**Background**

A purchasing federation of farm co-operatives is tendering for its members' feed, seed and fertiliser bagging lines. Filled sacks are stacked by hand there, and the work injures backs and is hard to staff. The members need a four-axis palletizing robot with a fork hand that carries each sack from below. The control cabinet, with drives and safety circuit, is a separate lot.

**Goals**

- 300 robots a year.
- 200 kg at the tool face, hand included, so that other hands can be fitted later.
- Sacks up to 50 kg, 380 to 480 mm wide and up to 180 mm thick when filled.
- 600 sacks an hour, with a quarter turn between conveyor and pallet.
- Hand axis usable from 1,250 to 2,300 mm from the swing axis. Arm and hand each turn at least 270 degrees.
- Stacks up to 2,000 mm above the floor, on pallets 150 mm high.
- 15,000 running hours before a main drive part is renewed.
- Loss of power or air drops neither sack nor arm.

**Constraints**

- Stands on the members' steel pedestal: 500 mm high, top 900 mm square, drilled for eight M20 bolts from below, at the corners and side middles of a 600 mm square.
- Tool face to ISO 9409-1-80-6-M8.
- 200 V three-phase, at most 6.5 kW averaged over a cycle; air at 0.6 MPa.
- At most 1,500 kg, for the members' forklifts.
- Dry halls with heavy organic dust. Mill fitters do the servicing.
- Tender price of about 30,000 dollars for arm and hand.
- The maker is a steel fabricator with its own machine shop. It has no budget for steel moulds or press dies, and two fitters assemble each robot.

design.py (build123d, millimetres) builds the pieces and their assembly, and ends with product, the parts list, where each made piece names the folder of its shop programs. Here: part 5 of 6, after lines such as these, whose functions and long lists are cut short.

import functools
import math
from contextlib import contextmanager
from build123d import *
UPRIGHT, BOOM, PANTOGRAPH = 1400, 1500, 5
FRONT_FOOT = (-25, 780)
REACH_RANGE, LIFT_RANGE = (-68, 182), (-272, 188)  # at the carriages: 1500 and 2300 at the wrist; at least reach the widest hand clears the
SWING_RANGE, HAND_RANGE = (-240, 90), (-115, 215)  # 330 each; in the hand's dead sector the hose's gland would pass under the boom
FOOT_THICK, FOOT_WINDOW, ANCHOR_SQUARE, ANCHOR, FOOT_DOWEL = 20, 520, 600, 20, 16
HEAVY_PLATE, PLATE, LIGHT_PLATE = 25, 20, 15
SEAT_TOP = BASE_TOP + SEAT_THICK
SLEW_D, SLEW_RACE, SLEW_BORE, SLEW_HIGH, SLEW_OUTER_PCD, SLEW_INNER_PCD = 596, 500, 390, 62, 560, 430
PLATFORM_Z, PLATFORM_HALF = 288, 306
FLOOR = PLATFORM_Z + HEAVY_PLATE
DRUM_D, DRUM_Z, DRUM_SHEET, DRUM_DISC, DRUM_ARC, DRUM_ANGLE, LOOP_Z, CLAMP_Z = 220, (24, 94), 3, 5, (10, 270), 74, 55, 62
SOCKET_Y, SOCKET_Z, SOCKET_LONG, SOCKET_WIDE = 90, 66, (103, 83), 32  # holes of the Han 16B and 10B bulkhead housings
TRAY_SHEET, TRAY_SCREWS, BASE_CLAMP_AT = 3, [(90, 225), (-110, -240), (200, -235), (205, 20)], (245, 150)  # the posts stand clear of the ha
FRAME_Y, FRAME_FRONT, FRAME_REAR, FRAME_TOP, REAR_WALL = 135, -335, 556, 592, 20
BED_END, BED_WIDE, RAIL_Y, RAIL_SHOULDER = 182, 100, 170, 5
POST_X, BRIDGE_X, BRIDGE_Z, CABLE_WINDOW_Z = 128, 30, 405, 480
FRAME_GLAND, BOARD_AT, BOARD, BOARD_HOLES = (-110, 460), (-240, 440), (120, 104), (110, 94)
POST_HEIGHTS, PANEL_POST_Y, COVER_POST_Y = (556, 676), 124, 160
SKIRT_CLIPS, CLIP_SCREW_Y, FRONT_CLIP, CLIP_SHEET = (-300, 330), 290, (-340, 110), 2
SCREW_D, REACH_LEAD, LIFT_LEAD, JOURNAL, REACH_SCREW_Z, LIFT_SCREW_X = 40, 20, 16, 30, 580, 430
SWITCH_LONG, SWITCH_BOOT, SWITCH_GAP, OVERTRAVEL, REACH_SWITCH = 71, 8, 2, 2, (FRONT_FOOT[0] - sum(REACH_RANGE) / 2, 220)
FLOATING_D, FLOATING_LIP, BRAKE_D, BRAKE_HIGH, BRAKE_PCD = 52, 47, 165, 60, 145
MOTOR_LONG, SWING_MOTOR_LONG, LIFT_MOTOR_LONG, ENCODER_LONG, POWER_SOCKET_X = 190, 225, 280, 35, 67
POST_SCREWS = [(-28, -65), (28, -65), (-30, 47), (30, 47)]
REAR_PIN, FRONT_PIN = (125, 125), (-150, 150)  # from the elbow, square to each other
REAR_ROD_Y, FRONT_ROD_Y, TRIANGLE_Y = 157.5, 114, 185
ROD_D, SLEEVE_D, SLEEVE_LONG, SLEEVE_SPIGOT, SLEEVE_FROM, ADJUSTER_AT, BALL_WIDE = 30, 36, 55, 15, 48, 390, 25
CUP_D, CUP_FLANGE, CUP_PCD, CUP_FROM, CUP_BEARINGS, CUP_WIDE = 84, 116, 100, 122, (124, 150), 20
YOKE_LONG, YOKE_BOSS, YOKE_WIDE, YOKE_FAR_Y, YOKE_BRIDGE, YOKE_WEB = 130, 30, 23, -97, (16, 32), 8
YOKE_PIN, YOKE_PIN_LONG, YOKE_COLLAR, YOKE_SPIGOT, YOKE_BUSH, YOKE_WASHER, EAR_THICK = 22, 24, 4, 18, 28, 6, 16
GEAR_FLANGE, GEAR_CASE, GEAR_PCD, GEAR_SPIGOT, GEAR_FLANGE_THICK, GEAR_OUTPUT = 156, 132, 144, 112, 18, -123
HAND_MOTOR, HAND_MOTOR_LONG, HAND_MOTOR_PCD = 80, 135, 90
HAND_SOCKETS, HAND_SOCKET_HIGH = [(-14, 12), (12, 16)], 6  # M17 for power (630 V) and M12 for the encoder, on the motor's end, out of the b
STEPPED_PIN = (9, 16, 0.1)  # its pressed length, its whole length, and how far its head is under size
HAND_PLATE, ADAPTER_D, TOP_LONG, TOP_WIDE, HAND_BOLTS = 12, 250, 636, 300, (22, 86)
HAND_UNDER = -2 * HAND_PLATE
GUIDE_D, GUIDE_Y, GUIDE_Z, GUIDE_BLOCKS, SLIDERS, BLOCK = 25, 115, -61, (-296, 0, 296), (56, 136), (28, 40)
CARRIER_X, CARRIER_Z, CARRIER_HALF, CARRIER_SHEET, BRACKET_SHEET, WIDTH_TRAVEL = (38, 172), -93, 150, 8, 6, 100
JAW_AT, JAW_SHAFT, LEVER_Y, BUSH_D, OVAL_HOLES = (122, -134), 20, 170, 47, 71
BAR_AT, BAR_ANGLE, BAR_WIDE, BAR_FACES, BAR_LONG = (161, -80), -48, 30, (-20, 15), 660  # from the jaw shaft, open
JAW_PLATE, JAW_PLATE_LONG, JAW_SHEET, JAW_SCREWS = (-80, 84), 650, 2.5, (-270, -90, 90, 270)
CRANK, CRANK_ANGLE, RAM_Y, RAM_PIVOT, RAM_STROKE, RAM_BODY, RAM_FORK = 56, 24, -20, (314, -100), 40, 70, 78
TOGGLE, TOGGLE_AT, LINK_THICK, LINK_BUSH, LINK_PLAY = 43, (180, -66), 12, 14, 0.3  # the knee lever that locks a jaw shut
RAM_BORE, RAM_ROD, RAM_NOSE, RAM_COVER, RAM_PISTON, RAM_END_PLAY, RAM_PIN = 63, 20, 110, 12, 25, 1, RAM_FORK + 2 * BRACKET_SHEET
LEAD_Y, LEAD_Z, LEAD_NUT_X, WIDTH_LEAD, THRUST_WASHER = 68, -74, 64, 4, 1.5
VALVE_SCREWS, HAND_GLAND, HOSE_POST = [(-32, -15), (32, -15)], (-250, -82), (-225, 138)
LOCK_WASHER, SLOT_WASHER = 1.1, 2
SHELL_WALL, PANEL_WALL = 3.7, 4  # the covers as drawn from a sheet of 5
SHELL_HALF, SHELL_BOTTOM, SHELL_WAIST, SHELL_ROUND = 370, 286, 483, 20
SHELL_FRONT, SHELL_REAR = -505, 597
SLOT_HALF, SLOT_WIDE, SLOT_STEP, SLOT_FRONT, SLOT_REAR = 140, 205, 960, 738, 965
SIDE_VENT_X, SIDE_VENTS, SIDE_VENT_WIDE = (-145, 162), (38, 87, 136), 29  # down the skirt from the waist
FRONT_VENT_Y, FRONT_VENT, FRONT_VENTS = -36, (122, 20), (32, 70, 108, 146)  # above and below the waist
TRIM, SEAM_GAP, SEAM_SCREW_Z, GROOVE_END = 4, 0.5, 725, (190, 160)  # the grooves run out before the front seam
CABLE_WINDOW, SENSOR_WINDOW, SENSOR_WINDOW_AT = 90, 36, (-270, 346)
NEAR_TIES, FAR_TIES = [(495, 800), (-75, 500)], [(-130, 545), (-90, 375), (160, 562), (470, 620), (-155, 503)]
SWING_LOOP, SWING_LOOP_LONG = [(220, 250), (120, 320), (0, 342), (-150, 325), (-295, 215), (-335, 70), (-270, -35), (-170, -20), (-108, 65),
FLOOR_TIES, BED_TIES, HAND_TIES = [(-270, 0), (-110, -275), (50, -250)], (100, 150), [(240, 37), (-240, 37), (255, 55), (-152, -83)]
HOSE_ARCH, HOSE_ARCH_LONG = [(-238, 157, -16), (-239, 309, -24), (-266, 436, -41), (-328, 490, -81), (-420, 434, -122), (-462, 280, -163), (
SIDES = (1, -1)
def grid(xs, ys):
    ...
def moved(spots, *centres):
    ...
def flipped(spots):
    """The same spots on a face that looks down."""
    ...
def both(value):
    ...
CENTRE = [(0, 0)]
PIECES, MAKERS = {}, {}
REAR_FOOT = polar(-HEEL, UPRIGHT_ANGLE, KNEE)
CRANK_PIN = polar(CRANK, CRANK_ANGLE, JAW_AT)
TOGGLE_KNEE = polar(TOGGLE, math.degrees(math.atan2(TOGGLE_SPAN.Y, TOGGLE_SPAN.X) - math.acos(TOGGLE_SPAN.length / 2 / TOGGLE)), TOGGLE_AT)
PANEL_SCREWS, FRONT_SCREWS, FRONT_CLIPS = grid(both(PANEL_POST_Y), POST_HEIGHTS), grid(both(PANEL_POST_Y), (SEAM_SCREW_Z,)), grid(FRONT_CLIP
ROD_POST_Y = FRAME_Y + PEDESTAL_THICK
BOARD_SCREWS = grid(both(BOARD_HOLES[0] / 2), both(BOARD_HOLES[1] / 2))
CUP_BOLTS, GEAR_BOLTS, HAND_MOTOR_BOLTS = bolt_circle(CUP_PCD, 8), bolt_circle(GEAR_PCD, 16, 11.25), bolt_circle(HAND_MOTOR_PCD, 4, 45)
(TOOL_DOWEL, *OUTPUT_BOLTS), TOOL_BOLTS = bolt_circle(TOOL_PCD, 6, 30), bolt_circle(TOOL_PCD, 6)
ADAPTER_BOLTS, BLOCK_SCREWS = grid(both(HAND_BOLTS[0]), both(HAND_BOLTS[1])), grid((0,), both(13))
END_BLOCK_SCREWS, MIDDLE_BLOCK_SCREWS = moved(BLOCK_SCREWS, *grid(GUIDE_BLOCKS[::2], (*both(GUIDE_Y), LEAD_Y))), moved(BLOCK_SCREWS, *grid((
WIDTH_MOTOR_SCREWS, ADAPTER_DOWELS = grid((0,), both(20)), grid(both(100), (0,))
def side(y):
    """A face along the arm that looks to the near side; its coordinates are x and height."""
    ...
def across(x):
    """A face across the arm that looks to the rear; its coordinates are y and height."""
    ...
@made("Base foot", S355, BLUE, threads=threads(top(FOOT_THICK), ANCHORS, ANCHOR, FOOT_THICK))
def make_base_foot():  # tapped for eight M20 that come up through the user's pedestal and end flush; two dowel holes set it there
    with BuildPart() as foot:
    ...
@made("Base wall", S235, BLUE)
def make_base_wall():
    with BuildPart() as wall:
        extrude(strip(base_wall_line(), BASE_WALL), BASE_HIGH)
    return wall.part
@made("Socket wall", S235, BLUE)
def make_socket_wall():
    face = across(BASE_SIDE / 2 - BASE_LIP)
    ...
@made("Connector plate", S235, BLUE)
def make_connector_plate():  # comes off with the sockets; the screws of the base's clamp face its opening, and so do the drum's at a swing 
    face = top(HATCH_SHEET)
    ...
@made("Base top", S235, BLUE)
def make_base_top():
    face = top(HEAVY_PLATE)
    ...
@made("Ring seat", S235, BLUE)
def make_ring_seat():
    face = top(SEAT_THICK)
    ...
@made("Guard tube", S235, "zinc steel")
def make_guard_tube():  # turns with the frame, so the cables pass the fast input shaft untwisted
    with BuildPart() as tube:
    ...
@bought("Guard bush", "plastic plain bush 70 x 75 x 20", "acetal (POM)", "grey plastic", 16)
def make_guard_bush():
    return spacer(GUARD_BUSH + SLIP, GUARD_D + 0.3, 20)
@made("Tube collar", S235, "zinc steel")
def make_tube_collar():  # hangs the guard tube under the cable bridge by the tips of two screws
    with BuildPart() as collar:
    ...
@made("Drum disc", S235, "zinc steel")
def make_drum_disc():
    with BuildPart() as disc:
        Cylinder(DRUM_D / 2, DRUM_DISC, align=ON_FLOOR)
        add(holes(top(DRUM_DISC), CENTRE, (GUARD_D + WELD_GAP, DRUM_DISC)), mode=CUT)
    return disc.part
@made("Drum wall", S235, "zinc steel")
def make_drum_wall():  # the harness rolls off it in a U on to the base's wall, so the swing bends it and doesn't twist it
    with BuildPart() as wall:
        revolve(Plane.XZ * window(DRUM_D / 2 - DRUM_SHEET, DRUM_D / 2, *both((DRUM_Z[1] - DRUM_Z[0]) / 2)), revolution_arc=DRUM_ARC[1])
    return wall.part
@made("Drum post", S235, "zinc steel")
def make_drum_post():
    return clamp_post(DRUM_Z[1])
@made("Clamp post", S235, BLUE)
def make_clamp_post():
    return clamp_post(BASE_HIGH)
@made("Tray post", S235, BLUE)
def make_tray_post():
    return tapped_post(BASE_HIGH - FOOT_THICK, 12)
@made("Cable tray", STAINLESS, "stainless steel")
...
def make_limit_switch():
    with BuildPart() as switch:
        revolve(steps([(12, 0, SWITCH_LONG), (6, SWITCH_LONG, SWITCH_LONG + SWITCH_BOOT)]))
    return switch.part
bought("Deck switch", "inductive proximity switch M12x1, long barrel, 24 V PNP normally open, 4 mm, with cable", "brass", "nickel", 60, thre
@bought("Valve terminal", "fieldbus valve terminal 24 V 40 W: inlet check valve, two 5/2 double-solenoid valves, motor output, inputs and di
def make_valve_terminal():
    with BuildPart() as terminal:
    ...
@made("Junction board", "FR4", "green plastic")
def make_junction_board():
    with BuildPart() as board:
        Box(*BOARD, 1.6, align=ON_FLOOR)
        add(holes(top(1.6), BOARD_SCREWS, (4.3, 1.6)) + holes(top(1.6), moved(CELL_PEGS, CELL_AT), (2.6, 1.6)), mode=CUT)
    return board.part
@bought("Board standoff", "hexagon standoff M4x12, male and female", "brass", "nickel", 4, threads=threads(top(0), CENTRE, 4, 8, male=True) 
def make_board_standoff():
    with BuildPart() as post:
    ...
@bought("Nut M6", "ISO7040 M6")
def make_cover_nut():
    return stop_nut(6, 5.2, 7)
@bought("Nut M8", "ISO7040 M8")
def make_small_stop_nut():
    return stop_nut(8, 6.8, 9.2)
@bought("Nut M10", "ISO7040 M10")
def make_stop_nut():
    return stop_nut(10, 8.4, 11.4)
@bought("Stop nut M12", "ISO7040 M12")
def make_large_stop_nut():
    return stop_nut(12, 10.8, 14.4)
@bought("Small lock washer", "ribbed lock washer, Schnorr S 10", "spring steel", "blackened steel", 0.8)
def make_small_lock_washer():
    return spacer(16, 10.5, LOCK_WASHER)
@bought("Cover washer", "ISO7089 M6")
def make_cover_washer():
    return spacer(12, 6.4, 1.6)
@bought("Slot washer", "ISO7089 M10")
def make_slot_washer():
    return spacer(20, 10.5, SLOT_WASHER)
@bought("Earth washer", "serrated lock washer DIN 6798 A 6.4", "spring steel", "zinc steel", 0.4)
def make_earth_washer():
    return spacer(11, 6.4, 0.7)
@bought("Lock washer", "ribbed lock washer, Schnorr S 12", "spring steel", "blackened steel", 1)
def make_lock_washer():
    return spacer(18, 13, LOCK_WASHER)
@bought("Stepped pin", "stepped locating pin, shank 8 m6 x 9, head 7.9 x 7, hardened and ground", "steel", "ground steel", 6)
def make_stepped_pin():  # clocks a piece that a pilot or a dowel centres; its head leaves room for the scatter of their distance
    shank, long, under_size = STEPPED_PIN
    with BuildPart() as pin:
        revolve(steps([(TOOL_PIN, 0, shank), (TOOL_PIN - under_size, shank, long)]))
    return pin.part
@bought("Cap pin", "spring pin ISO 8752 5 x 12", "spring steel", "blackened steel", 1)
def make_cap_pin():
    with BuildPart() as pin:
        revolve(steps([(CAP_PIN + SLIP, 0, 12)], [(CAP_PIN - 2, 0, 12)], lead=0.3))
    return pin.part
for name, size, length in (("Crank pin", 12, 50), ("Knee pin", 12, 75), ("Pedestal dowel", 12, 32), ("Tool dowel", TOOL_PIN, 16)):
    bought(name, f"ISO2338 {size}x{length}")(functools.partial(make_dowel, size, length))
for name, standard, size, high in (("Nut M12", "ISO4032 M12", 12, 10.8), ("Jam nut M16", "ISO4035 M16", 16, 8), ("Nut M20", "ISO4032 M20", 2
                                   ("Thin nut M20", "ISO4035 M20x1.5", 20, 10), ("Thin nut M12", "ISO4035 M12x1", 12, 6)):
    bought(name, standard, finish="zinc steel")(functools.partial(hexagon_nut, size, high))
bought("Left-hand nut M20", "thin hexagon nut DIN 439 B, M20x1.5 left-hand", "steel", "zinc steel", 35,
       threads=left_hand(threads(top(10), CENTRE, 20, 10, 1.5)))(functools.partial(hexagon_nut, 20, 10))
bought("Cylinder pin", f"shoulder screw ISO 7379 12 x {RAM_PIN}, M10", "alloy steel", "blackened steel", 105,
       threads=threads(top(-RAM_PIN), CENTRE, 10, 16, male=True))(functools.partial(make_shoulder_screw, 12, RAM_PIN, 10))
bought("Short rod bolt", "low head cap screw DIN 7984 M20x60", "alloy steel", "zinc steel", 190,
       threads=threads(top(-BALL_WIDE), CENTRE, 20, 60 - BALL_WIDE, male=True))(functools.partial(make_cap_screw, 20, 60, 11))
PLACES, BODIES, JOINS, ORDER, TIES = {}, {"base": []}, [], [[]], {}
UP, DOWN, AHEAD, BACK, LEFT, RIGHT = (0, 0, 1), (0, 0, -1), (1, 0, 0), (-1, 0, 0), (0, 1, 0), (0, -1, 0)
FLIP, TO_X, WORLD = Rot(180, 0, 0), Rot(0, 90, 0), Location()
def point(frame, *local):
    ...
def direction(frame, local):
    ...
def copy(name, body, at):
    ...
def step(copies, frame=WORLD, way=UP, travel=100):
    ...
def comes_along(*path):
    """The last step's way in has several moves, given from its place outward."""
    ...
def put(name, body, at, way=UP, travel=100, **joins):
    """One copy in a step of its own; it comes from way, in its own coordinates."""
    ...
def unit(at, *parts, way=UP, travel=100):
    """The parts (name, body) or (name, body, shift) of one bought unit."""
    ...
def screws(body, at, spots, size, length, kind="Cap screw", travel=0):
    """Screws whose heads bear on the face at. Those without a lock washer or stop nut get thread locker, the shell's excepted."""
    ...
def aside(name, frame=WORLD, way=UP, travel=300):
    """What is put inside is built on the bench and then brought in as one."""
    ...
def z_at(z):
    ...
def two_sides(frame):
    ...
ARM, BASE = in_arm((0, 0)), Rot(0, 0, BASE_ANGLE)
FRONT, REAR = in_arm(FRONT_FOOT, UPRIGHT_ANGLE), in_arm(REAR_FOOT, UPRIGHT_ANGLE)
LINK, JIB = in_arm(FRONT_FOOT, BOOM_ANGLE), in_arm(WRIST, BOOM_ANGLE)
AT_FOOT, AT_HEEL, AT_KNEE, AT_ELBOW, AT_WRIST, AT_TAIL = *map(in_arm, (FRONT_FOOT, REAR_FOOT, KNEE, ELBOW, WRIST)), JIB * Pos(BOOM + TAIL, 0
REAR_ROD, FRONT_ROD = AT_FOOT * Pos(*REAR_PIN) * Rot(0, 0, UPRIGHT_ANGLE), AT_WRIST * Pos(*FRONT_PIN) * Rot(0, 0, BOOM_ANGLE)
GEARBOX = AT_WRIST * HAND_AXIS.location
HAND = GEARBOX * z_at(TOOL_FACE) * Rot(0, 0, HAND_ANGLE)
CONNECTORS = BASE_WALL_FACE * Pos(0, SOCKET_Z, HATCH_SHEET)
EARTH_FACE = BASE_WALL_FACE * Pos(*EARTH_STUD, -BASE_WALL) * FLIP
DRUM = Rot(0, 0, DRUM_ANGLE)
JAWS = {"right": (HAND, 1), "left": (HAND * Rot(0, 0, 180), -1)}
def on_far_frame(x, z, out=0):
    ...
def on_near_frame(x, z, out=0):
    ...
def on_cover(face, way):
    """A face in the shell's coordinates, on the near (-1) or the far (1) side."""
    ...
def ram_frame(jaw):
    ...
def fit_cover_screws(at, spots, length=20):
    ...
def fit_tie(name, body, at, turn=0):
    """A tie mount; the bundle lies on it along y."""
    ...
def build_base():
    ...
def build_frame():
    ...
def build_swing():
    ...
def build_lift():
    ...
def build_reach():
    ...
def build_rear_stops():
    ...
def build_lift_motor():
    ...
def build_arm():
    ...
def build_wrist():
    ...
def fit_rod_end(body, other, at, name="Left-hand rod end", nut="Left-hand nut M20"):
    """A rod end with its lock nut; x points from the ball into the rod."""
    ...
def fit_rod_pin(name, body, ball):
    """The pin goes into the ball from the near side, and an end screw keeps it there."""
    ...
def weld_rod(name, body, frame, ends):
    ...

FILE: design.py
def build_levelling():
    with aside("bearing cup", AT_ELBOW, travel=80):
        cup = put("Bearing cup", "triangle", AT_ELBOW)
        for z, way in zip(CUP_BEARINGS, (DOWN, UP)):
            JOINS.append([unit(AT_ELBOW * z_at(z), ("Cup outer ring", "triangle"), ("Cup inner ring", "front upright"), way=way)[0], cup, "press"])
            if way == DOWN:
                put("Cup spacer", "front upright", AT_ELBOW * z_at(z + CUP_WIDE))
    stub_end = AT_ELBOW * z_at(CUP_BEARINGS[1] + CUP_WIDE)
    put("Stub washer", "front upright", stub_end)
    put("Lock washer", "front upright", stub_end * z_at(5))
    screws("front upright", stub_end * z_at(5 + LOCK_WASHER), CENTRE, 12, 90)
    with aside("front rod", FRONT_ROD, LEFT):
        rod = FRONT_ROD * z_at(FRONT_ROD_Y)
        weld_rod("Front rod", "front rod", rod, FRONT_TUBE)
        fit_rod_end("front rod", "triangle", rod * Pos(BOOM, 0) * Rot(0, 0, 180))
        fit_rod_pin("Long rod pin", "triangle", AT_ELBOW * Pos(*FRONT_PIN, FRONT_ROD_Y))
        for name, along in (("Yoke stud", YOKE_LONG - 30), ("Thin nut M20", YOKE_LONG + 10), ("Thin nut M20", YOKE_LONG)):
            put(name, "front rod", rod * TO_X * z_at(along), DOWN)
        yoke = put("Yoke", "front rod", FRONT_ROD, BACK)
        for z, way in ((FRONT_ROD_Y, UP), (YOKE_FAR_Y, DOWN)):
            put("Yoke bush", "front rod", FRONT_ROD * z_at(z - 11), way, 40, press=yoke)
            put("Yoke pin", "wrist", FRONT_ROD * z_at(z - YOKE_PIN_LONG / 2), DOWN, 40)
    comes_along(direction(FRONT_ROD, (0, 0, EAR_THICK + 1)), direction(FRONT_ROD, (0, 300, 0)))
    for z in (YOKE_FAR_Y, FRONT_ROD_Y):
        head, back = FRONT_ROD * z_at(z + YOKE_PIN_LONG / 2), FRONT_ROD * z_at(z - YOKE_PIN_LONG / 2 - YOKE_COLLAR - EAR_THICK) * FLIP
        put("Yoke washer", "wrist", head, travel=50)
        screws("wrist", head * z_at(YOKE_WASHER), CENTRE, 12, 75)
        put("Yoke washer", "wrist", back, travel=30)
        put("Stop nut M12", "wrist", back * z_at(YOKE_WASHER), travel=30)
    with aside("rear rod with its plates", ARM):
        rod = REAR_ROD * z_at(REAR_ROD_Y)
        weld_rod("Rear rod", "rear rod", rod, REAR_TUBE)
        put("Rod adjuster", "rear rod", rod * TO_X, DOWN)
        for name, along in (("Thin nut M20", ADJUSTER_AT - 10), ("Thin nut M20", SLEEVE_FROM + 70), ("Coupling nut", SLEEVE_FROM)):
            put(name, "rear rod", rod * TO_X * z_at(along), DOWN, along)
        fit_rod_end("rear rod", "reach carriage", rod, "Rod end", "Thin nut M20")
        fit_rod_end("rear rod", "triangle", rod * Pos(UPRIGHT, 0) * Rot(0, 0, 180))
        fit_rod_pin("Post pin", "reach carriage", AT_FOOT * Pos(*REAR_PIN, REAR_ROD_Y))
        put("Rod post", "reach carriage", AT_FOOT * z_at(ROD_POST_Y))
        put("Nut M20", "reach carriage", AT_FOOT * Pos(*REAR_PIN, ROD_POST_Y + PLATE))
        ball = AT_ELBOW * Pos(*REAR_PIN, REAR_ROD_Y)
        put("Short standoff", "triangle", ball * z_at(BALL_WIDE / 2))
        put("Triangular plate", "triangle", AT_ELBOW * z_at(TRIANGLE_Y))
        put("Short rod bolt", "triangle", ball * z_at(-BALL_WIDE / 2) * FLIP)
    screws("reach carriage", AT_FOOT * z_at(ROD_POST_Y + PLATE), POST_SCREWS, 12, 35)
    screws("triangle", AT_ELBOW * z_at(TRIANGLE_Y + PLATE - 4), CUP_BOLTS, 6, 25)
    put("Nut M20", "triangle", AT_ELBOW * Pos(*FRONT_PIN, TRIANGLE_Y + PLATE))


def along_rods(frame, x, y, z):
    return frame * across(x).location * Pos(y, z)


def fit_link(body, frame, start, end, z):
    """A bushed link of the knee lever, from pin to pin; z is its middle."""
    at = frame * Plane((*start, z), Vector(end) - Vector(start), UP).location
    with aside(f"toggle link {len(PLACES.get('Toggle link', [])) + 1}", at, UP if z > 0 else DOWN, 40):
        link = put("Toggle link", body, at * z_at(-LINK_THICK / 2))
        for x in (0, TOGGLE):
            put("Link bush", body, at * Pos(x, 0), travel=20, press=link)


def fit_oval_bearing(carrier, jaw, end):
    unit(end * z_at(CARRIER_HALF), ("Oval housing", carrier), ("Oval inner ring", jaw, z_at(1)))
    screws(carrier, end * z_at(CARRIER_HALF + 9), grid(both(OVAL_HOLES / 2), (0,)), 8, 30)
    step([copy("Nut M8", carrier, end * Pos(x, 0, CARRIER_HALF - CARRIER_SHEET) * FLIP) for x in both(OVAL_HOLES / 2)], end, DOWN, 15)


def build_jaw(jaw):
    frame, way = JAWS[jaw]
    carrier, body, ram = f"{jaw} carrier", f"{jaw} jaw", ram_frame(jaw)
    pivot = frame * Plane.XZ.location * Pos(*JAW_AT)
    middle = frame * side(way * RAM_Y).location
    crank, pitch = middle * Pos(*JAW_AT, -PLATE / 2) * Rot(0, 0, CRANK_ANGLE), LINK_BUSH + LINK_PLAY
    with aside(carrier, way=DOWN):
        sheet = put("Carrier", carrier, frame)
        for y in (-RAM_FORK / 2, RAM_FORK / 2 + BRACKET_SHEET):
            put("Cylinder bracket", carrier, frame * side(way * RAM_Y + y).location, RIGHT, weld=sheet)
        with aside(f"{jaw} cylinder", way=DOWN):
            _, piston = unit(ram, ("Cylinder body", f"{jaw} cylinder"), ("Cylinder rod", f"{jaw} piston"))
            put("Knee pin", f"{jaw} piston", middle * Pos(*TOGGLE_KNEE, -37.5), press=piston)
            for z in both((PLATE + LINK_BUSH) / 2 + LINK_PLAY):
                fit_link(f"{jaw} lower links", middle, TOGGLE_KNEE, CRANK_PIN, z)
                fit_link(f"{jaw} upper links", middle, TOGGLE_KNEE, TOGGLE_AT, z + math.copysign(pitch, z))
            lever = put("Crank", body, crank, BACK)
            hub_bush = put("Locking bush", body, crank, press=lever)
            put("Crank pin", body, middle * Pos(*CRANK_PIN, -25), press=lever)
        for at in (RAM_PIVOT, TOGGLE_AT):
            for name, end, travel in zip(("Cylinder pin", "Nut M10"), two_sides(middle * Pos(*at))[::way], (110, 20)):
                put(name, carrier, end * z_at(RAM_PIN / 2), travel=travel)
    screws(carrier, frame * z_at(CARRIER_Z - CARRIER_SHEET) * FLIP, moved(BLOCK_SCREWS, *grid(SLIDERS, both(GUIDE_Y)), (LEAD_NUT_X, -way * LEAD_Y)), 6, 18)
    fit_oval_bearing(carrier, body, pivot * FLIP)
    shaft = put("Jaw shaft", body, pivot, travel=420, press=hub_bush)  # the crank's bush is torqued through ear and bracket, before the second bearing covers the hole
    fit_oval_bearing(carrier, body, pivot)
    for end, z in zip(two_sides(pivot), (LEVER_Y, -LEVER_Y - PLATE)):
        bush = put("Locking bush", body, end * z_at(LEVER_Y), press=shaft)
        put("Jaw lever", body, pivot * z_at(z), UP if z > 0 else DOWN, press=bush)
    bar = pivot * BAR
    with aside(f"{jaw} fork", bar, AHEAD):
        put("Tine bar", body, bar)
        put("Jaw plate", body, bar * side(BAR_FACES[0]).location)
        screws(body, bar * side(BAR_FACES[0] - JAW_SHEET).location, grid((0,), JAW_SCREWS), 6, 16, "Button screw")
        for number, z in enumerate(TINES, 1):
            with aside(f"{jaw} tine {number}", bar, AHEAD, 80):
                put("Tine", body, bar * z_at(z))
                put("Nut M12", body, bar * Pos(BAR_WIDE / 2, 0, z) * TO_X, DOWN)
        step([copy("Nut M12", body, bar * Pos(-BAR_WIDE / 2, 0, z) * TO_X * FLIP) for z in TINES], bar, BACK, 40)
    screws(body, bar * across(BAR_WIDE / 2).location, grid((-2,), both(LEVER_Y + PLATE / 2)), 10, 50)

def build_hand():
    put("Centring ring", "hand", HAND * z_at(-HAND_PLATE), DOWN)
    with aside("adapter", way=DOWN, travel=100):
        adapter = put("Adapter plate", "hand", HAND * z_at(-HAND_PLATE))
        put("Tool dowel", "hand", HAND * Pos(*TOOL_DOWEL, -9), travel=20, press=adapter)
        for pin, spot in zip(("Tool dowel", "Stepped pin"), ADAPTER_DOWELS):
            put(pin, "hand", HAND * Pos(*spot, STEPPED_PIN[0] - HAND_PLATE) * FLIP, travel=20, press=adapter)
    screws("hand", HAND * z_at(-HAND_PLATE) * FLIP, TOOL_BOLTS, 8, 25)
    with aside("hand", way=DOWN, travel=150):
        plate = put("Top plate", "hand", HAND * z_at(HAND_UNDER))
        for jaw, spot in zip(JAWS, HAND_TIES):
            fit_tie(f"{jaw} tie", "hand", HAND * Pos(*spot, HAND_UNDER) * FLIP, 90)
        fit_tie("supply tie", "hand", HAND * Pos(*HAND_TIES[3], HAND_UNDER) * FLIP, 90)
        fit_tie("width tie", "hand", HAND * Pos(*HAND_TIES[2], -HAND_PLATE), 90)
        for y in both(GUIDE_Y):
            with aside(f"{'near' if y < 0 else 'far'} guide rod", way=DOWN, travel=80):
                put("Guide rod", "hand", along_rods(HAND, 0, y, GUIDE_Z))
                for x in (0, *(way * x for way in SIDES for x in (*SLIDERS, GUIDE_BLOCKS[2]))):
                    at, way = along_rods(HAND, x, y, GUIDE_Z), UP if x >= 0 else DOWN
                    if abs(x) in SLIDERS:
                        body = "right carrier" if x > 0 else "left carrier"
                        with aside(f"slider {len(PLACES.get('Slider', [])) + 1}", at, way):
                            put("Slider bush", body, at, travel=40, press=put("Slider", body, at))
                    else:
                        put("Rod block", "hand", at, way, 350)
                        screws("hand", at * side(-GUIDE_D / 2 - 10).location, CENTRE, 6, 10, "Set screw")
        with aside("width drive", way=DOWN, travel=80):
            at = along_rods(HAND, 0, LEAD_Y, LEAD_Z)
            unit(at, ("Width screw", "width screw"), ("Width nut", "right carrier", z_at(LEAD_NUT_X)), ("Width nut", "left carrier", z_at(-LEAD_NUT_X)))
            for x, way in zip(GUIDE_BLOCKS[::2], (DOWN, UP)):
                put("Thrust washer", "hand", at * z_at(x - way[2] * (BLOCK[0] + THRUST_WASHER) / 2 - THRUST_WASHER / 2), way, 80)
                with aside(f"screw block {len(PLACES.get('Screw block', [])) + 1}", at, way, 80):
                    put("Screw bush", "hand", at * z_at(x), travel=40, press=put("Screw block", "hand", at * z_at(x)))
            unit(at * z_at(HAND_END), ("Width motor", "hand"), ("Width motor shaft", "width screw"))
            screws("hand", at * z_at(HAND_END - BLOCK[0]) * FLIP, WIDTH_MOTOR_SCREWS, 5, 35)
        screws("hand", HAND * z_at(-HAND_PLATE), END_BLOCK_SCREWS, 6, 25)
        screws("hand", HAND * z_at(-HAND_PLATE - 6.5), MIDDLE_BLOCK_SCREWS, 6, 16)
        put("Valve terminal", "hand", HAND * z_at(HAND_UNDER), DOWN)
        screws("hand", HAND * z_at(HAND_UNDER - 36) * FLIP, [(x, -y) for x, y in VALVE_SCREWS], 5, 45)
        put("Hand gland", "hand", HAND * Pos(*HAND_GLAND, -HAND_PLATE), travel=20)
        put("Hose post", "hand", HAND * Pos(*HOSE_POST, -HAND_PLATE), travel=20, glue=plate)
    step([copy("Small lock washer", "hand", HAND * Pos(*spot, HAND_UNDER) * FLIP) for spot in ADAPTER_BOLTS], way=DOWN, travel=35)
    screws("hand", HAND * z_at(HAND_UNDER - LOCK_WASHER) * FLIP, ADAPTER_BOLTS, 10, 25)
    for jaw in JAWS:
        build_jaw(jaw)


def build_electrics():
    board = on_far_frame(*BOARD_AT)
    step([copy("Board standoff", "turret", board * Pos(*spot)) for spot in BOARD_SCREWS], board, travel=20)
    put("Junction board", "turret", board * z_at(12))
    screws("turret", board * z_at(13.6), BOARD_SCREWS, 4, 8)
    put("Arm gland", "turret", on_far_frame(*FRAME_GLAND), travel=20)
    for face in (on_near_frame, on_far_frame):
        put("Large grommet", "turret", face(0, CABLE_WINDOW_Z), travel=25)
        put("Small grommet", "turret", face(*SENSOR_WINDOW_AT), travel=25)
    fit_tie("brake tie", "turret", on_near_frame(*NEAR_TIES[0]), 90)
    fit_tie("zone tie", "turret", on_near_frame(*NEAR_TIES[1]))
    for name, spot in zip(("board tie", "far sensor tie", "middle tie", "switch tie", "reach tie"), FAR_TIES):
        fit_tie(name, "turret", on_far_frame(*spot), 90)
    for name, spot, turn in zip(("floor tie", "near sensor tie", "swing switch tie"), FLOOR_TIES, (0, 90, 90)):
        fit_tie(name, "turret", Pos(*spot, FLOOR), turn)
    for axis, face in (("lift", on_near_frame), ("swing", on_far_frame)):
        for kind, x in zip(("encoder", "power"), BED_TIES):
            fit_tie(f"{axis} {kind} tie", "turret", face(x, FRAME_TOP + HEAVY_PLATE / 2, BED_WIDE - LIGHT_PLATE))


def build_shell():
    tray = BASE * z_at(FOOT_THICK - TRAY_SHEET)
    put("Cable tray", "base", tray, DOWN, 30)
    screws("base", tray * FLIP, flipped(TRAY_SCREWS), 6, 12, "Button screw")
    far_side = ARM * Rot(0, 180, 0)
    covers = []
    for name, frame, way in (("Near cover", ARM, 1), ("Far cover", far_side, -1)):
        clips = [Plane((x, -way * CLIP_SCREW_Y, SHELL_BOTTOM), (0, -way, 0), (-way, 0, 0)).location for x in SKIRT_CLIPS]
        with aside(name.lower(), frame, travel=400):
            covers.append(put(name, "turret", frame))
            put("Side grille", "turret", frame * SIDE_SKIRT.location * Pos(way * sum(SIDE_VENT_X) / 2, 0) * z_at(-SHELL_WALL - 1) * Rot(0, 0, 180), DOWN, glue=covers[-1])
            for trim, at in (("Upper trim", ARM), ("Lower trim", ARM), ("Step trim", ARM)) if way > 0 else (("Far trim", ARM * z_at(TRIM - 2 * SLOT_HALF)),):
                put(trim, "turret", at, (0, 0, -way), glue=covers[-1])
            put("Cover tab", "turret", Plane((SHELL_FRONT + PANEL_WALL, -way * PANEL_POST_Y, SEAM_SCREW_Z), (0, -way, 0), (0, 0, way)).location, LEFT, 30)
            seam = on_cover(cover_end(SEAM_SCREW_Z, -1), -way)
            screws("turret", seam * z_at(SHELL_WALL), CENTRE, 6, 16, "Button screw")
            put("Nut M6", "turret", seam * z_at(-CLIP_SHEET) * FLIP, travel=20)
            for at in clips:
                put("Skirt clip", "turret", at, BACK, glue=covers[-1])
        for at in clips:
            fit_cover_screws(at * side(0).location, CENTRE, 16)
        for height in POST_HEIGHTS:
            fit_cover_screws(on_cover(cover_end(height), -way) * z_at(SHELL_WALL), CENTRE)
    with aside("front panel", way=BACK):
        panel = put("Front panel", "turret", ARM)
        for face in (FRONT_FACE.location, FRONT_SKIRT.location * Rot(0, 0, 180)):
            put("Front grille", "turret", ARM * face * Pos(-FRONT_VENT_Y if face == FRONT_FACE.location else FRONT_VENT_Y, 0) * z_at(-PANEL_WALL - 1), DOWN, 20, glue=panel)
        clips = [Plane((*spot, SHELL_BOTTOM), BACK, LEFT).location for spot in FRONT_CLIPS]
        for at in clips:
            put("Front clip", "turret", at, BACK, glue=panel)
    fit_cover_screws(Plane((SHELL_FRONT, 0, 0), RIGHT, BACK).location, FRONT_SCREWS)
    for at in clips:
        fit_cover_screws(at * side(0).location, CENTRE, 16)
    put("Rear panel", "turret", ARM, AHEAD)
    fit_cover_screws(across(SHELL_REAR).location, PANEL_SCREWS)
    put("Seam strip", "turret", ARM, BACK, glue=panel)


for build in (build_base, build_frame, build_electrics, build_swing, build_lift, build_reach, build_arm, build_rear_stops, build_lift_motor, build_wrist, build_levelling, build_hand, build_shell):
    build()


# The controller stands in a cabinet of its own, with each rail's fuse, the four servo drivers, the brake relays and the stop button, which cuts the drivers' contactor.
# Rail     Source                                Current    Goes to
# 200 V    one driver an axis, Power socket      lift 22 A, swing 17 A, reach 13 A, hand 4 A over a cycle: U, V, W and earth of each motor
# 24 V     brake relays, Power socket            6.4 A      the three large motors' brakes, 1.4 A each, the hand's, 0.5 A, and the lift screw's, 1.7 A
# 24 V     control supply, Signal socket         0.3 A      Junction board J1; from J6 to J12 the limit and slow-zone switches, whose signals go back through J1
# 5 V      converter on the Junction board       0.4 A      the encoders, from J2 to J5, with their RS-485 pairs
# 3.6 V    lithium AA cell, Junction board       0.2 mA     the encoders' turn counters; its 2.6 Ah last 13 000 h switched off, and it is changed at the yearly service
# 24 V     hand supply and CAN, Signal socket    1.7 A      Valve terminal, which drives the width motor and reads the cylinders' switches
# Air      Air bulkhead, 0.6 MPa                            Valve terminal, and from there both sides of each cylinder
# Every switch gives 24 V while all is well. A limit at 0 V cuts the drivers' contactor and shuts the brakes; a slow zone at 0 V does so if that slide runs at over half speed.
ENCODERS, LIMITS = ("REACH", "LIFT", "SWING", "HAND"), ("SWING_LIMIT", "REACH_LIMIT", "LOW_LIMIT", "HIGH_LIMIT", "REACH_SLOW", "LOW_SLOW", "HIGH_SLOW")
PAIRS = [f"{axis}_{line}" for axis in ENCODERS for line in "AB"]
BOARD_SOCKETS = {"J1": ("controller", ["+24V_IN", "GND", *PAIRS[:4], "SCREEN", *PAIRS[4:], "SCREEN", *LIMITS, "VBAT", "GND", "SCREEN"])}  # three cables, each with its drain wire
BOARD_SOCKETS |= {f"J{k}": (f"{axis.lower()} encoder", ["+5V", "GND", f"{axis}_A", f"{axis}_B", "VBAT", "SCREEN"]) for k, axis in enumerate(ENCODERS, 2)}
BOARD_SOCKETS |= {f"J{k}": (signal.lower().replace("_", " "), ["+24V", "GND", signal]) for k, signal in enumerate(LIMITS, 6)}
COLOURS = ("brown", "blue", "black", "white", "grey", "pink", "violet", "red", "orange", "yellow")


def terminal(on, by, frame, out=UP, **words):
    return {"on": on, "by": by, "at": point(frame), "out": direction(frame, out), **words}


def socket(reference):
    return {"board": "Junction board-1", "ref": reference, "keyed": "labelled, and cut to length"}


def clamp(name, number, local, along):
    frame = PLACES[name][number - 1]
    return {"by": f"{name}-{number}", "at": point(frame, *local), "along": direction(frame, along)}


def tie(name, bundle):
    mount, frame = TIES[name]
    return {"tie": mount, "at": point(frame, 0, 0, 10.5 + bundle / 2), "along": direction(frame, LEFT)}


def motor_socket(name, number, length, power):
    at = Pos(POWER_SOCKET_X, 0, length + SOCKET_HIGH) if power else z_at(length + ENCODER_LONG + SOCKET_HIGH)
    return terminal(f"{name}-{number}", ("M40 6" if length > MOTOR_LONG else "M23 6") if power else "M17 6", PLACES[name][number - 1] * at)


def board_cable(reference, to, first=1, last=6):
    nets = BOARD_SOCKETS[reference][1][first - 1:last]
    kind = "3x0.14 cable" if len(nets) == 3 else f"{len(nets)}x{0.25 if first == 1 else 0.14} twisted-pair screened robot cable"
    return {"kind": kind, "from": reference, "to": to, "cores": [[net, str(pin), str(pin), "bare" if net == "SCREEN" else colour, 0.3 if pin < 3 else 0.02] for pin, (net, colour) in enumerate(zip(nets, COLOURS), first)]}


def brake_wires(axis, to, first, pin, amps=1.4):
    return [[f"{axis} brake {pole}", f"power.{first + k}", f"{to}.{pin + k}", f"0.5 mm2 flex {colour}", amps] for k, (pole, colour) in enumerate((("+", "red"), ("-", "blue")))]


def motor_wires(axis, first, brake, size, amps):
    """Phases and earth lie on the power socket's 40 A contacts, 1 to 12, and the brake on its 10 A ones, from 13 on."""
    lines = (("U", "black", amps), ("V", "brown", amps), ("W", "grey", amps), ("PE", "green-yellow", 0))
    wires = [[line if line == "PE" else f"{axis} {line}", f"power.{first + k}", f"{axis} motor.{k + 1}", f"{size} mm2 flex {colour}", load] for k, (line, colour, load) in enumerate(lines)]
    return wires + brake_wires(axis, f"{axis} motor", brake, 5)


# The wrist's screened cables: net, pin at the base, pin in its coupling, pin at the unit, colour, amps. The bus has the pins of CiA 303-1.
# The motor has a power coupling of its own (630 V, leading earth on pin 2), keyed unlike the signal coupling; its screen is earthed at both ends.
HAND_POWER = [("hand U", 19, 1, 1, "black", 4), ("hand V", 20, 4, 2, "brown", 4), ("hand W", 21, 3, 3, "grey", 4), ("PE", 22, 2, 6, "green-yellow", 0),
              ("hand brake +", 23, 5, 4, "red", 0.5), ("hand brake -", 24, 6, 5, "blue", 0.5), ("PE", 27, 7, 7, "bare 0.5 mm2", 0)]
HAND_BUS = [("bus screen", 27, 1, 1, "bare", 0), ("hand +24V", 23, 2, 2, "red 0.5 mm2", 1.7), ("hand 0V", 24, 3, 3, "black 0.5 mm2", 1.7), ("CAN_H", 25, 4, 4, "white", 0.05), ("CAN_L", 26, 5, 5, "blue", 0.05)]
HAND_ENCODER = [(net, pin, pin + 6, pin, "bare" if net == "SCREEN" else colour, 0.3 if pin < 3 else 0.02) for pin, (net, colour) in enumerate(zip(BOARD_SOCKETS["J5"][1], COLOURS), 1)]


def wrist_cables(in_arm):
    """Their halves before the arm's couplings, or beyond them."""
    cables = (("6x0.75 screened robot cable 600 V", "power", "motor coupling", "hand motor", HAND_POWER), ("5x0.34 twisted-pair screened robot cable", "signal", "coupling", "valve bus", HAND_BUS),
              ("6x0.25 twisted-pair screened robot cable", "J5", "coupling", "hand encoder", HAND_ENCODER))
    return [{"kind": kind, "from": coupling if in_arm else start, "to": end if in_arm else coupling,
             "cores": [[net, *map(str, pins[1:] if in_arm else pins[:2]), colour, amps] for net, *pins, colour, amps in cores]} for kind, start, coupling, end, cores in cables]


VALVES, HAND_SERVO_END = HAND * z_at(HAND_UNDER - 18), PLACES["Hand servo stator"][0] * z_at(HAND_MOTOR_LONG + HAND_SOCKET_HIGH)
MOTORS = {"reach": ("Servo stator", 1, MOTOR_LONG), "lift": ("Lift servo stator", 1, LIFT_MOTOR_LONG), "swing": ("Swing servo stator", 1, SWING_MOTOR_LONG)}
MOTOR_COUPLING, COUPLING, AIR_UNION = Pos(-145, -80, 485), Pos(-165, -50, 455), Pos(-110, -35, 500)
THREADED = {"fitted_in_place": True}
SWITCHES = {name: terminal(f"{kind}-{k}", "lead", PLACES[kind][k - 1] * z_at(SWITCH_LONG + SWITCH_BOOT))
            for kind, names in (("Limit switch", ("swing switch", "low switch", "high switch", "low zone", "high zone")), ("Deck switch", ("reach switch", "reach zone"))) for k, name in enumerate(names, 1)}
MAIN_HARNESS = {
    "name": "Main", "after": "@hand",
    "ends": {
        "power": terminal("Power socket-1", "heavy-duty 29", CONNECTORS * Pos(-SOCKET_Y, 0, -16), DOWN, drawn="Power socket-1", amps=40, mm2=10, **THREADED),
        "signal": terminal("Signal socket-1", "heavy-duty 42", CONNECTORS * Pos(SOCKET_Y, 0, -16), DOWN, drawn="Signal socket-1", amps=10, **THREADED),
        "air": terminal("Air bulkhead-1", "fitting", CONNECTORS * z_at(-18), DOWN),
        **{f"{axis} motor": motor_socket(*motor, True) for axis, motor in MOTORS.items()},
        "screw brake": terminal("Brake body-1", "lead", PLACES["Brake body"][0] * Pos(BRAKE_D / 2, 0, 20), AHEAD),
        **{reference: socket(reference) for reference in ("J1", "J5")},
        "motor coupling": {"by": "M23 8", "at": point(MOTOR_COUPLING), "out": AHEAD, "body": "turret", "mates": "Arm.motor coupling", "keyed": "power insert, 630 V", **THREADED},
        "coupling": {"by": "M23 12", "at": point(COUPLING), "out": AHEAD, "body": "turret", "mates": "Arm.coupling", **THREADED},
        "air union": {"by": "fitting", "at": point(AIR_UNION), "out": AHEAD, "body": "turret", "mates": "Arm.air union"},
    },
    "holds": {
        **{name: clamp("Large clamp", k, (0, 0, 20), LEFT) for k, name in enumerate(("base clamp", "drum clamp", "turret clamp"), 1)},
        "lift tie": tie("lift power tie", 12), "swing tie": tie("swing power tie", 11), "board tie": tie("board tie", 12),
        **{name: tie(name, 4) for name in ("brake tie", "wall tie", "column tie")},
    },
    "runs": [
        {"via": ["power", 315, point(BASE, 290, -65, 60), point(BASE, 250, 10, 55), "base clamp"], "cover": "braid"},
        {"via": ["signal", 165, point(BASE, 285, 85, 64), "base clamp"], "cover": "braid"},
        ["air", 235, point(BASE, 290, 15, 80), point(BASE, 255, 70, 80), "base clamp"],
        {"via": ["base clamp", SWING_LOOP_LONG, *(point(BASE, *at, LOOP_Z) for at in SWING_LOOP), "drum clamp"], "cover": "braid"},
        {"via": ["drum clamp", 535, point(DRUM, 95, -55, 50), point(DRUM, 35, -50, 48), point(DRUM, 0, -5, 100), [0, 0, 200], "turret clamp"], "cover": "braid"},
        {"via": ["turret clamp", 380, [0, -70, 485], [0, -150, 475], [-20, -225, 440], "reach motor"], "cover": "braid"},
        {"via": ["turret clamp", 455, [10, -70, 495], [15, -150, 495], [110, -240, 520], "lift tie"], "cover": "braid"},
        {"via": ["lift tie", 420, [150, -252, 790], [213, -248, 865], "lift motor"], "cover": "braid"},
        {"via": ["lift tie", 540, [165, -275, 730], [260, -295, 780], [400, -215, 805], "brake tie"], "cover": "sleeve"},
        {"via": ["brake tie", 205, [522, -168, 830], [535, -170, 890], [562, -160, 915], "wall tie"], "cover": "sleeve"},
        {"via": ["wall tie", 165, [566, -60, 925], [567, -35, 965], "column tie"], "cover": "sleeve"},
        {"via": ["column tie", 175, [565, -20, 1120], "screw brake"], "cover": "sleeve"},
        {"via": ["turret clamp", 445, [10, 70, 485], [15, 150, 485], [110, 240, 520], "swing tie"], "cover": "braid"},
        {"via": ["swing tie", 335, [152, 254, 715], [215, 282, 780], "swing motor"], "cover": "braid"},
        {"via": ["turret clamp", 370, [-5, 70, 495], [-10, 150, 500], [-55, 190, 530], "board tie"], "cover": "ties"},
        ["board tie", 375, [-200, 200, 545], [-205, 255, 500], "J1"],
        ["board tie", 175, [-205, 205, 530], "J5"],
        ["turret clamp", 165, "motor coupling"],
        {"via": ["turret clamp", 145, "coupling"], "cover": "braid"},
        ["turret clamp", 175, "air union"],
    ],
    "wires": [*motor_wires("lift", 1, 13, 10, 22), *motor_wires("reach", 5, 15, 4, 13), *motor_wires("swing", 9, 17, 6, 17), *brake_wires("screw", "screw brake", 25, 1, 1.7)],
    "cables": [*(board_cable("J1", "signal", *pins) for pins in ((1, 7), (8, 12), (13, 22))), *wrist_cables(False), {"kind": "PU hose 8x5", "d": 8, "from": "air", "to": "air union"}],
}
ARM_HARNESS = {  # parts from the main harness inside the frame, so that either is renewed alone and a swing belt passes over the main one's ends
    "name": "Arm", "after": "@hand",
    "ends": {
        "motor coupling": {"by": "M23 8", "at": point(MOTOR_COUPLING), "out": BACK, "body": "turret", "mates": "Main.motor coupling", "keyed": "power insert, 630 V", **THREADED},
        "coupling": {"by": "M23 12", "at": point(COUPLING), "out": BACK, "body": "turret", "mates": "Main.coupling", **THREADED},
        "air union": {"by": "fitting", "at": point(AIR_UNION), "out": BACK, "body": "turret", "mates": "Main.air union"},
        "hand motor": terminal("Hand servo stator-1", "M17 7", HAND_SERVO_END * Pos(*HAND_SOCKETS[0]), exit=RIGHT, **THREADED),
        "hand encoder": terminal("Hand servo stator-1", "M12 8", HAND_SERVO_END * Pos(*HAND_SOCKETS[1]), exit=RIGHT, **THREADED),
        "valve air": terminal("Valve terminal-1", "fitting", VALVES * Pos(-45, -44), BACK),
        "valve bus": terminal("Valve terminal-1", "M12 5", VALVES * Pos(-45, -64), BACK, **THREADED),
    },
    "holds": {
        **{name: clamp("Arm gland", k, (0, 0, 6), UP) for k, name in enumerate(("frame gland", "foot gland", "boom gland", "wrist gland"), 1)},
        "upright clamp": clamp("Small clamp", 1, (0, 0, 18), LEFT), "boom clamp": clamp("Small clamp", 2, (0, 0, 18), LEFT),
        "hose ring": clamp("Hose ring", 1, (0, 0, 0), LEFT), "hand gland": clamp("Hand gland", 1, (0, 0, 3), UP), "supply tie": tie("supply tie", 12),
    },
    "runs": [
        ["motor coupling", 395, [-275, -30, 485], [-215, 35, 478], [-135, 50, 468], "frame gland"],
        {"via": ["coupling", 355, [-275, -5, 450], [-220, 45, 448], [-135, 60, 452], "frame gland"], "cover": "braid"},
        ["air union", 290, [-185, 5, 495], [-130, 60, 480], "frame gland"],
        {"via": ["frame gland", 660, [-108, 290, 520], [-85, 325, 680], [-58, 270, 850], "foot gland"], "cover": "braid"},
        {"via": ["foot gland", 1100, point(FRONT, 200, 20, 0), point(FRONT, 700, -20, 0), "upright clamp"], "cover": "braid"},
        {"via": ["upright clamp", 680, point(FRONT, 1330, -100, 0), point(JIB, BOOM + 105, 0, -20), point(JIB, BOOM, 115, -45), "boom clamp"], "cover": "braid"},
        {"via": ["boom clamp", 1230, point(JIB, 800, 30, 0), point(JIB, 290, -10, 20), "boom gland"], "cover": "braid"},
        {"via": ["boom gland", 400, point(JIB, 180, -5, -165), point(AT_WRIST, 25, 70, -205), point(AT_WRIST, -75, 10, -175), "wrist gland"], "cover": "braid"},
        ["wrist gland", 345, *(point(AT_WRIST, *at) for at in ((-108, -12, 0), (-140, 0, 58), (-178, 60, 64))), "hand motor"],
        ["wrist gland", 315, *(point(AT_WRIST, *at) for at in ((-112, 0, 0), (-135, 15, 50), (-156, 65, 58))), "hand encoder"],
        ["wrist gland", 390, point(AT_WRIST, -103, -28, 10), point(AT_WRIST, -165, -35, 64), point(AT_WRIST, -219, -46, 22), "hose ring"],
        {"via": ["hose ring", HOSE_ARCH_LONG, *(point(AT_WRIST, *at) for at in HOSE_ARCH), "hand gland"], "cover": "conduit 16"},
        ["hand gland", 140, point(HAND, -222, -83, -56), "supply tie"],
        ["supply tie", 118, "valve air"],
        ["supply tie", 72, "valve bus"],
    ],
    "cables": [*wrist_cables(True), {"kind": "PU hose 8x5", "d": 8, "from": "air union", "to": "valve air"}],
}
NEAR_SENSORS = {
    "name": "Near sensors", "after": "@hand",
    "ends": {**{reference: socket(reference) for reference in ("J2", "J3")}, **{f"{axis} encoder": motor_socket(*MOTORS[axis], False) for axis in ("reach", "lift")},
             **{reference: socket(reference) | THREADED for reference in ("J6", "J10")}, **{name: SWITCHES[name] for name in ("swing switch", "reach zone")}},
    "holds": {"floor tie": tie("floor tie", 11), "side tie": tie("near sensor tie", 11), "bed tie": tie("lift encoder tie", 5),
              "swing tie": tie("swing switch tie", 4), "zone tie": tie("zone tie", 4)},
    "runs": [
        ["J2", 380, [-275, 240, 410], [-274, 142, 348], "floor tie"],
        ["J3", 350, [-265, 228, 405], [-264, 142, 348], "floor tie"],
        ["J6", 320, [-285, 215, 400], [-278, 142, 346], "floor tie"],
        ["J10", 275, [-272, 205, 365], [-270, 142, 342], "floor tie"],
        {"via": ["floor tie", 405, [-270, -142, 346], [-230, -250, 335], "side tie"], "cover": "ties"},
        ["side tie", 170, "swing tie"],
        ["swing tie", 130, [110, -258, 362], "swing switch"],
        ["side tie", 275, [-70, -240, 335], [-75, -170, 380], "zone tie"],
        ["zone tie", 110, [-78, -190, 550], "reach zone"],
        ["side tie", 300, [10, -280, 410], "reach encoder"],
        ["side tie", 445, [40, -275, 350], [100, -255, 480], "bed tie"],
        ["bed tie", 530, [110, -250, 790], [230, -235, 880], "lift encoder"],
    ],
    "cables": [board_cable("J2", "reach encoder"), board_cable("J3", "lift encoder"), board_cable("J6", "swing switch"), board_cable("J10", "reach zone")],
}
REACH_LIMIT = {
    "name": "Reach switch", "after": "@hand",
    "ends": {"J7": socket("J7") | THREADED, "switch": SWITCHES["reach switch"]},
    "holds": {"tie": tie("reach tie", 4)},
    "runs": [["J7", 100, [-195, 200, 485], "tie"], ["tie", 175, [-105, 190, 505], [-84, 218, 545], "switch"]],
    "cables": [board_cable("J7", "switch")],
}
FAR_SENSORS = {
    "name": "Far sensors", "after": "@hand",
    "ends": {**{reference: socket(reference) for reference in ("J4", "J8", "J9", "J11", "J12")}, **{name: SWITCHES[name] for name in ("low switch", "high switch", "low zone", "high zone")},
             "swing encoder": motor_socket(*MOTORS["swing"], False)},
    "holds": {"side tie": tie("far sensor tie", 11), "bed tie": tie("swing encoder tie", 6), "middle tie": tie("middle tie", 9), "switch tie": tie("switch tie", 9)},
    "runs": [
        ["J4", 195, [-190, 215, 390], "side tie"],
        ["J8", 160, [-180, 200, 385], "side tie"],
        ["J9", 135, [-170, 190, 395], "side tie"],
        ["J11", 165, [-185, 205, 372], "side tie"],
        ["J12", 150, [-170, 192, 378], "side tie"],
        ["side tie", 385, [20, 215, 400], [90, 270, 500], "bed tie"],
        ["bed tie", 415, [110, 250, 755], [195, 240, 820], "swing encoder"],
        {"via": ["side tie", 360, [30, 163, 395], [80, 163, 490], "middle tie"], "cover": "ties"},
        {"via": ["middle tie", 335, [240, 165, 606], [380, 165, 618], "switch tie"], "cover": "ties"},
        ["switch tie", 360, [520, 205, 560], [505, 245, 400], "low switch"],
        ["switch tie", 275, [515, 195, 560], [518, 232, 450], "low zone"],
        ["switch tie", 355, [520, 205, 700], [505, 245, 845], "high switch"],
        ["switch tie", 280, [515, 195, 690], [518, 232, 795], "high zone"],
    ],
    "cables": [board_cable("J4", "swing encoder"), board_cable("J8", "low switch"), board_cable("J9", "high switch"), board_cable("J11", "low zone"), board_cable("J12", "high zone")],
}


def cylinder_harness(jaw):
    way, ram, body = JAWS[jaw][1], ram_frame(jaw) * Pos(*RAM_PORTS), f"Cylinder body-{list(JAWS).index(jaw) + 1}"
    bend = point(HAND, way * 335, 6, -52)
    return {
        "name": f"{jaw.capitalize()} cylinder", "after": "Valve terminal-1",
        "ends": {"valve": terminal("Valve terminal-1", "fitting", VALVES * Pos(way * 45, 38), (way, 0, 0)), "input": terminal("Valve terminal-1", "M8 3", VALVES * Pos(way * 45, 22, 6), (way, 0, 0)),
                 "ports": terminal(body, "fitting", ram * z_at(way * 5), BACK, after=f"@{jaw} fork"), "switch": terminal(body, "lead", ram * z_at(-way * 10), BACK, after=f"@{jaw} fork")},
        "holds": {"tie": tie(f"{jaw} tie", 11)},
        "runs": [["valve", 198, point(HAND, way * 150, 44, -42), "tie"], ["input", 170, point(HAND, way * 160, 38, -30), "tie"], {"via": ["tie", 250, bend, "ports"], "cover": "spiral"}, ["tie", 280, point(HAND, way * 350, 0, -48), "switch"]],
        "cables": [*[{"kind": "PU hose 6x4", "d": 6, "from": "valve", "to": "ports"} for _ in SIDES],
                   {"kind": "3x0.14 robot cable", "from": "input", "to": "switch",  # pins of IEC 61076-2-104
                    "cores": [[net, pin, pin, colour, 0.02] for net, pin, colour in zip(("hand +24V", "hand 0V", f"{jaw} shut"), "134", COLOURS)]}],
    }


WIDTH_HARNESS = {
    "name": "Width motor", "after": "Valve terminal-1",
    "ends": {"output": terminal("Valve terminal-1", "M8 6", VALVES * Pos(45, 2, 6), AHEAD), "motor": terminal("Width motor-1", "lead", PLACES["Width motor"][0] * Pos(0, 30, 72), LEFT)},
    "holds": {"tie": tie("width tie", 5)},
    "runs": [["output", 205, point(HAND, 180, 45, -15), "tie"], ["tie", 150, point(HAND, 360, 64, -8), "motor"]],
    "cables": [{"kind": "6x0.25 cable", "from": "output", "to": "motor",
                "cores": [[net, str(k + 1), str(k + 1), COLOURS[k], 1.3 if k < 2 else 0.02] for k, net in enumerate(("width +", "width -", "hand +24V", "hand 0V", "width A", "width B"))]}],
}
EARTH_BOND = {
    "name": "Earth bond", "after": "@hand",
    "ends": {"socket earth": terminal("Power socket-1", "ferrule", CONNECTORS * Pos(-SOCKET_Y - 36, 0, -16), DOWN),
             "stud": terminal("Earth washer-1", "ring M6", EARTH_FACE * z_at(0.7), AHEAD, row=direction(EARTH_FACE, UP))},
    "runs": [["socket earth", 180, "stud"]],
    "wires": [["PE", "socket earth.1", "stud.1", "10 mm2 flex green-yellow"]],
}
HARNESSES = [MAIN_HARNESS, ARM_HARNESS, EARTH_BOND, NEAR_SENSORS, REACH_LIMIT, FAR_SENSORS, *map(cylinder_harness, JAWS), WIDTH_HARNESS]

# ---------------------------------------------------------------- joints and drives
def joint(name, on, moves, frame, kind="hinge", way=UP, **words):
    return {"name": name, "type": kind, "on": on, "moves": moves, "at": point(frame), "axis": direction(frame, way), **words}


def loop(first, second, frame):
    return {"between": [first, second], "at": point(frame), "axis": direction(frame, UP)}


JOINTS = [
    joint("swing", "base", "turret", z_at(SEAT_TOP + SLEW_HIGH / 2), range=SWING_RANGE),
    joint("reach", "turret", "reach carriage", Pos(FRONT_FOOT[0], 0, REACH_SCREW_Z), "slide", BACK, range=REACH_RANGE),
    joint("lift", "turret", "lift carriage", Pos(LIFT_SCREW_X, 0, REAR_FOOT[1]), "slide", range=LIFT_RANGE),
    joint("front foot", "reach carriage", "front upright", AT_FOOT),
    joint("rear foot", "lift carriage", "rear upright", AT_HEEL),
    joint("link", "front upright", "link", AT_FOOT),
    joint("elbow", "front upright", "boom", AT_ELBOW),
    joint("wrist", "boom", "wrist", AT_WRIST),
    joint("triangle", "front upright", "triangle", AT_ELBOW * z_at(CUP_BEARINGS[1])),
    joint("rear rod", "reach carriage", "rear rod", REAR_ROD * z_at(REAR_ROD_Y)),
    joint("front rod", "wrist", "front rod", FRONT_ROD),
    joint("hand", "wrist", "hand", GEARBOX * z_at(GEAR_OUTPUT), range=HAND_RANGE),
    joint("swing input", "turret", "swing input", z_at(PLATFORM_Z)),
    joint("swing rotor", "turret", "swing rotor", PLACES["Swing servo rotor"][0]),
    joint("reach screw", "turret", "reach screw", PLACES["Reach screw"][0]),
    joint("reach rotor", "turret", "reach rotor", PLACES["Servo rotor"][0]),
    joint("lift screw", "turret", "lift screw", PLACES["Lift screw"][0]),
    joint("lift rotor", "turret", "lift rotor", PLACES["Lift servo rotor"][0]),
    joint("hand rotor", "wrist", "hand rotor", PLACES["Hand servo rotor"][0]),
    joint("width screw", "hand", "width screw", PLACES["Width screw"][0]),
]
LOOPS = [
    loop("link", "rear upright", AT_KNEE),
    loop("boom", "rear upright", AT_TAIL),
    loop("rear rod", "triangle", AT_ELBOW * Pos(*REAR_PIN, REAR_ROD_Y)),
    loop("front rod", "triangle", AT_ELBOW * Pos(*FRONT_PIN, FRONT_ROD_Y)),
]

for jaw, (frame, way) in JAWS.items():
    middle = frame * side(way * RAM_Y).location
    JOINTS += [
        joint(f"{jaw} width", "hand", f"{jaw} carrier", frame * Pos(LEAD_NUT_X, 0, GUIDE_Z), "slide", AHEAD, range=(0, WIDTH_TRAVEL)),
        joint(f"{jaw} jaw", f"{jaw} carrier", f"{jaw} jaw", frame * Plane.XZ.location * Pos(*JAW_AT)),
        joint(f"{jaw} cylinder", f"{jaw} carrier", f"{jaw} cylinder", ram_frame(jaw)),
        joint(f"{jaw} grip", f"{jaw} cylinder", f"{jaw} piston", ram_frame(jaw) * Pos(120, 0), "slide", BACK, range=(0, RAM_STROKE)),
        joint(f"{jaw} upper links", f"{jaw} carrier", f"{jaw} upper links", middle * Pos(*TOGGLE_AT)),
        joint(f"{jaw} lower links", f"{jaw} piston", f"{jaw} lower links", middle * Pos(*TOGGLE_KNEE)),
    ]
    LOOPS += [loop(f"{jaw} piston", f"{jaw} upper links", middle * Pos(*TOGGLE_KNEE)), loop(f"{jaw} lower links", f"{jaw} jaw", middle * Pos(*CRANK_PIN))]
COUPLES = [
    {"follows": "swing input", "drive": "swing", "ratio": 59, "between": ["Swing reducer input-1", "Swing reducer case-1"], "unit": True},
    {"follows": "swing rotor", "drive": "swing input", "between": ["Motor pulley-1", "Swing pulley-1"], "belt": "Swing belt-1"},
    {"follows": "reach screw", "drive": "reach", "ratio": 360 / REACH_LEAD, "between": ["Reach screw-1", "Reach nut-1"], "unit": True},
    {"follows": "reach rotor", "drive": "reach screw", "between": ["Motor pulley-2", "Screw pulley-2"], "belt": "Screw belt-1"},
    {"follows": "lift screw", "drive": "lift", "ratio": -360 / LIFT_LEAD, "between": ["Lift screw-1", "Lift nut-1"], "unit": True},
    {"follows": "lift rotor", "drive": "lift screw", "between": ["Motor pulley-3", "Screw pulley-1"], "belt": "Screw belt-2"},
    {"follows": "hand rotor", "drive": "hand", "ratio": 57, "between": ["Hand reducer input-1", "Hand reducer output-1"], "unit": True},
    {"follows": "width screw", "drive": "right width", "ratio": -360 / WIDTH_LEAD, "between": ["Width screw-1", "Width nut-1"], "unit": True},
    {"follows": "left width", "drive": "width screw", "ratio": -WIDTH_LEAD / 360, "between": ["Width nut-2", "Width screw-1"], "unit": True},
]
# Ratings: motor torque x belt 2 x gearing, at 80 % in a reducer and 90 % in a ball screw; the cylinders pull at 0.6 MPa.
# The lift motor could give 70 kN; its driver stops at 45 kN, for the sake of screw and belt. The swing's stops at the reducer's 4900 N m.
DRIVES = [
    {"joint": "swing", "by": ["Swing servo stator-1", "Swing servo rotor-1"], "rated": 2250, "peak": 4900, "speed": 150, "brake": True},
    {"joint": "reach", "by": ["Servo stator-1", "Servo rotor-1"], "rated": 9400, "peak": 27000, "speed": 500, "brake": True},
    {"joint": "lift", "by": ["Lift servo stator-1", "Lift servo rotor-1"], "rated": 23600, "peak": 45000, "speed": 400, "brake": True},
    {"joint": "hand", "by": ["Hand servo stator-1", "Hand servo rotor-1"], "rated": 108, "peak": 325, "speed": 310, "brake": True},
    {"joint": "right width", "by": ["Width motor-1", "Width motor shaft-1"], "rated": 400, "peak": 800, "speed": 10},
    {"joint": "right grip", "by": ["Cylinder body-1", "Cylinder rod-1"], "rated": 1500, "peak": 1680, "speed": 80},
    {"joint": "left grip", "by": ["Cylinder body-2", "Cylinder rod-2"], "rated": 1500, "peak": 1680, "speed": 80},
]
SHUT, OPEN = {"right grip": RAM_STROKE, "left grip": RAM_STROKE}, {"right grip": 0, "left grip": 0}
SHOW = [
    {"move": {"lift": 50, "reach": 30, "right width": 30}, "seconds": 0.8},
    {"move": SHUT, "seconds": 0.5},
    {"move": {"lift": -200, "reach": 10}, "seconds": 1.2},
    {"move": {"swing": -110, "reach": 140, "hand": 90}, "seconds": 1.8},
    {"move": {"lift": -40}, "seconds": 0.8},
    {"move": OPEN, "seconds": 0.5},
    {"move": {"lift": -150, "reach": 60}, "seconds": 0.6},
    {"move": {"swing": 0, "reach": 0, "lift": 0, "hand": 0, "right width": 0}, "seconds": 1.5},
]

if __name__ == "__main__":
    assembly = Compound(children=[
        *[at * MAKERS["Base foot"]() for at in PLACES["Base foot"]],  # Base foot
        *[at * MAKERS["Socket wall"]() for at in PLACES["Socket wall"]],  # Socket wall
        *[at * MAKERS["Base wall"]() for at in PLACES["Base wall"]],  # Base wall
        *[at * MAKERS["Base top"]() for at in PLACES["Base top"]],  # Base top
        *[at * MAKERS["Ring seat"]() for at in PLACES["Ring seat"]],  # Ring seat
        *[at * MAKERS["Clamp post"]() for at in PLACES["Clamp post"]],  # Clamp post
        *[at * MAKERS["Tray post"]() for at in PLACES["Tray post"]],  # Tray post
        *[at * MAKERS["Guard bush"]() for at in PLACES["Guard bush"]],  # Guard bush
        *[at * MAKERS["Swing reducer flange"]() for at in PLACES["Swing reducer flange"]],  # Swing reducer flange
        *[at * MAKERS["Swing reducer case"]() for at in PLACES["Swing reducer case"]],  # Swing reducer case
        *[at * MAKERS["Swing reducer input"]() for at in PLACES["Swing reducer input"]],  # Swing reducer input
        *[at * MAKERS["Cap screw M12x45"]() for at in PLACES["Cap screw M12x45"]],  # Cap screw M12x45
        *[at * MAKERS["Slewing outer ring"]() for at in PLACES["Slewing outer ring"]],  # Slewing outer ring
        *[at * MAKERS["Slewing inner ring"]() for at in PLACES["Slewing inner ring"]],  # Slewing inner ring
        *[at * MAKERS["Cap screw M12x80"]() for at in PLACES["Cap screw M12x80"]],  # Cap screw M12x80
        *[at * MAKERS["Limit cam"]() for at in PLACES["Limit cam"]],  # Limit cam
        *[at * MAKERS["Cap screw M12x90"]() for at in PLACES["Cap screw M12x90"]],  # Cap screw M12x90
        *[at * MAKERS["Grease nipple"]() for at in PLACES["Grease nipple"]],  # Grease nipple
        *[at * MAKERS["Swing stop"]() for at in PLACES["Swing stop"]],  # Swing stop
        *[at * MAKERS["Cap screw M16x45"]() for at in PLACES["Cap screw M16x45"]],  # Cap screw M16x45
        *[at * MAKERS["Stop pad"]() for at in PLACES["Stop pad"]],  # Stop pad
        *[at * MAKERS["Swing dog"]() for at in PLACES["Swing dog"]],  # Swing dog
        *[at * MAKERS["Cap screw M12x35"]() for at in PLACES["Cap screw M12x35"]],  # Cap screw M12x35
        *[at * MAKERS["Large clamp"]() for at in PLACES["Large clamp"]],  # Large clamp
        *[at * MAKERS["Cap screw M6x50"]() for at in PLACES["Cap screw M6x50"]],  # Cap screw M6x50
        *[at * MAKERS["Connector plate"]() for at in PLACES["Connector plate"]],  # Connector plate
        *[at * MAKERS["Cap screw M6x16"]() for at in PLACES["Cap screw M6x16"]],  # Cap screw M6x16
        *[at * MAKERS["Power socket"]() for at in PLACES["Power socket"]],  # Power socket
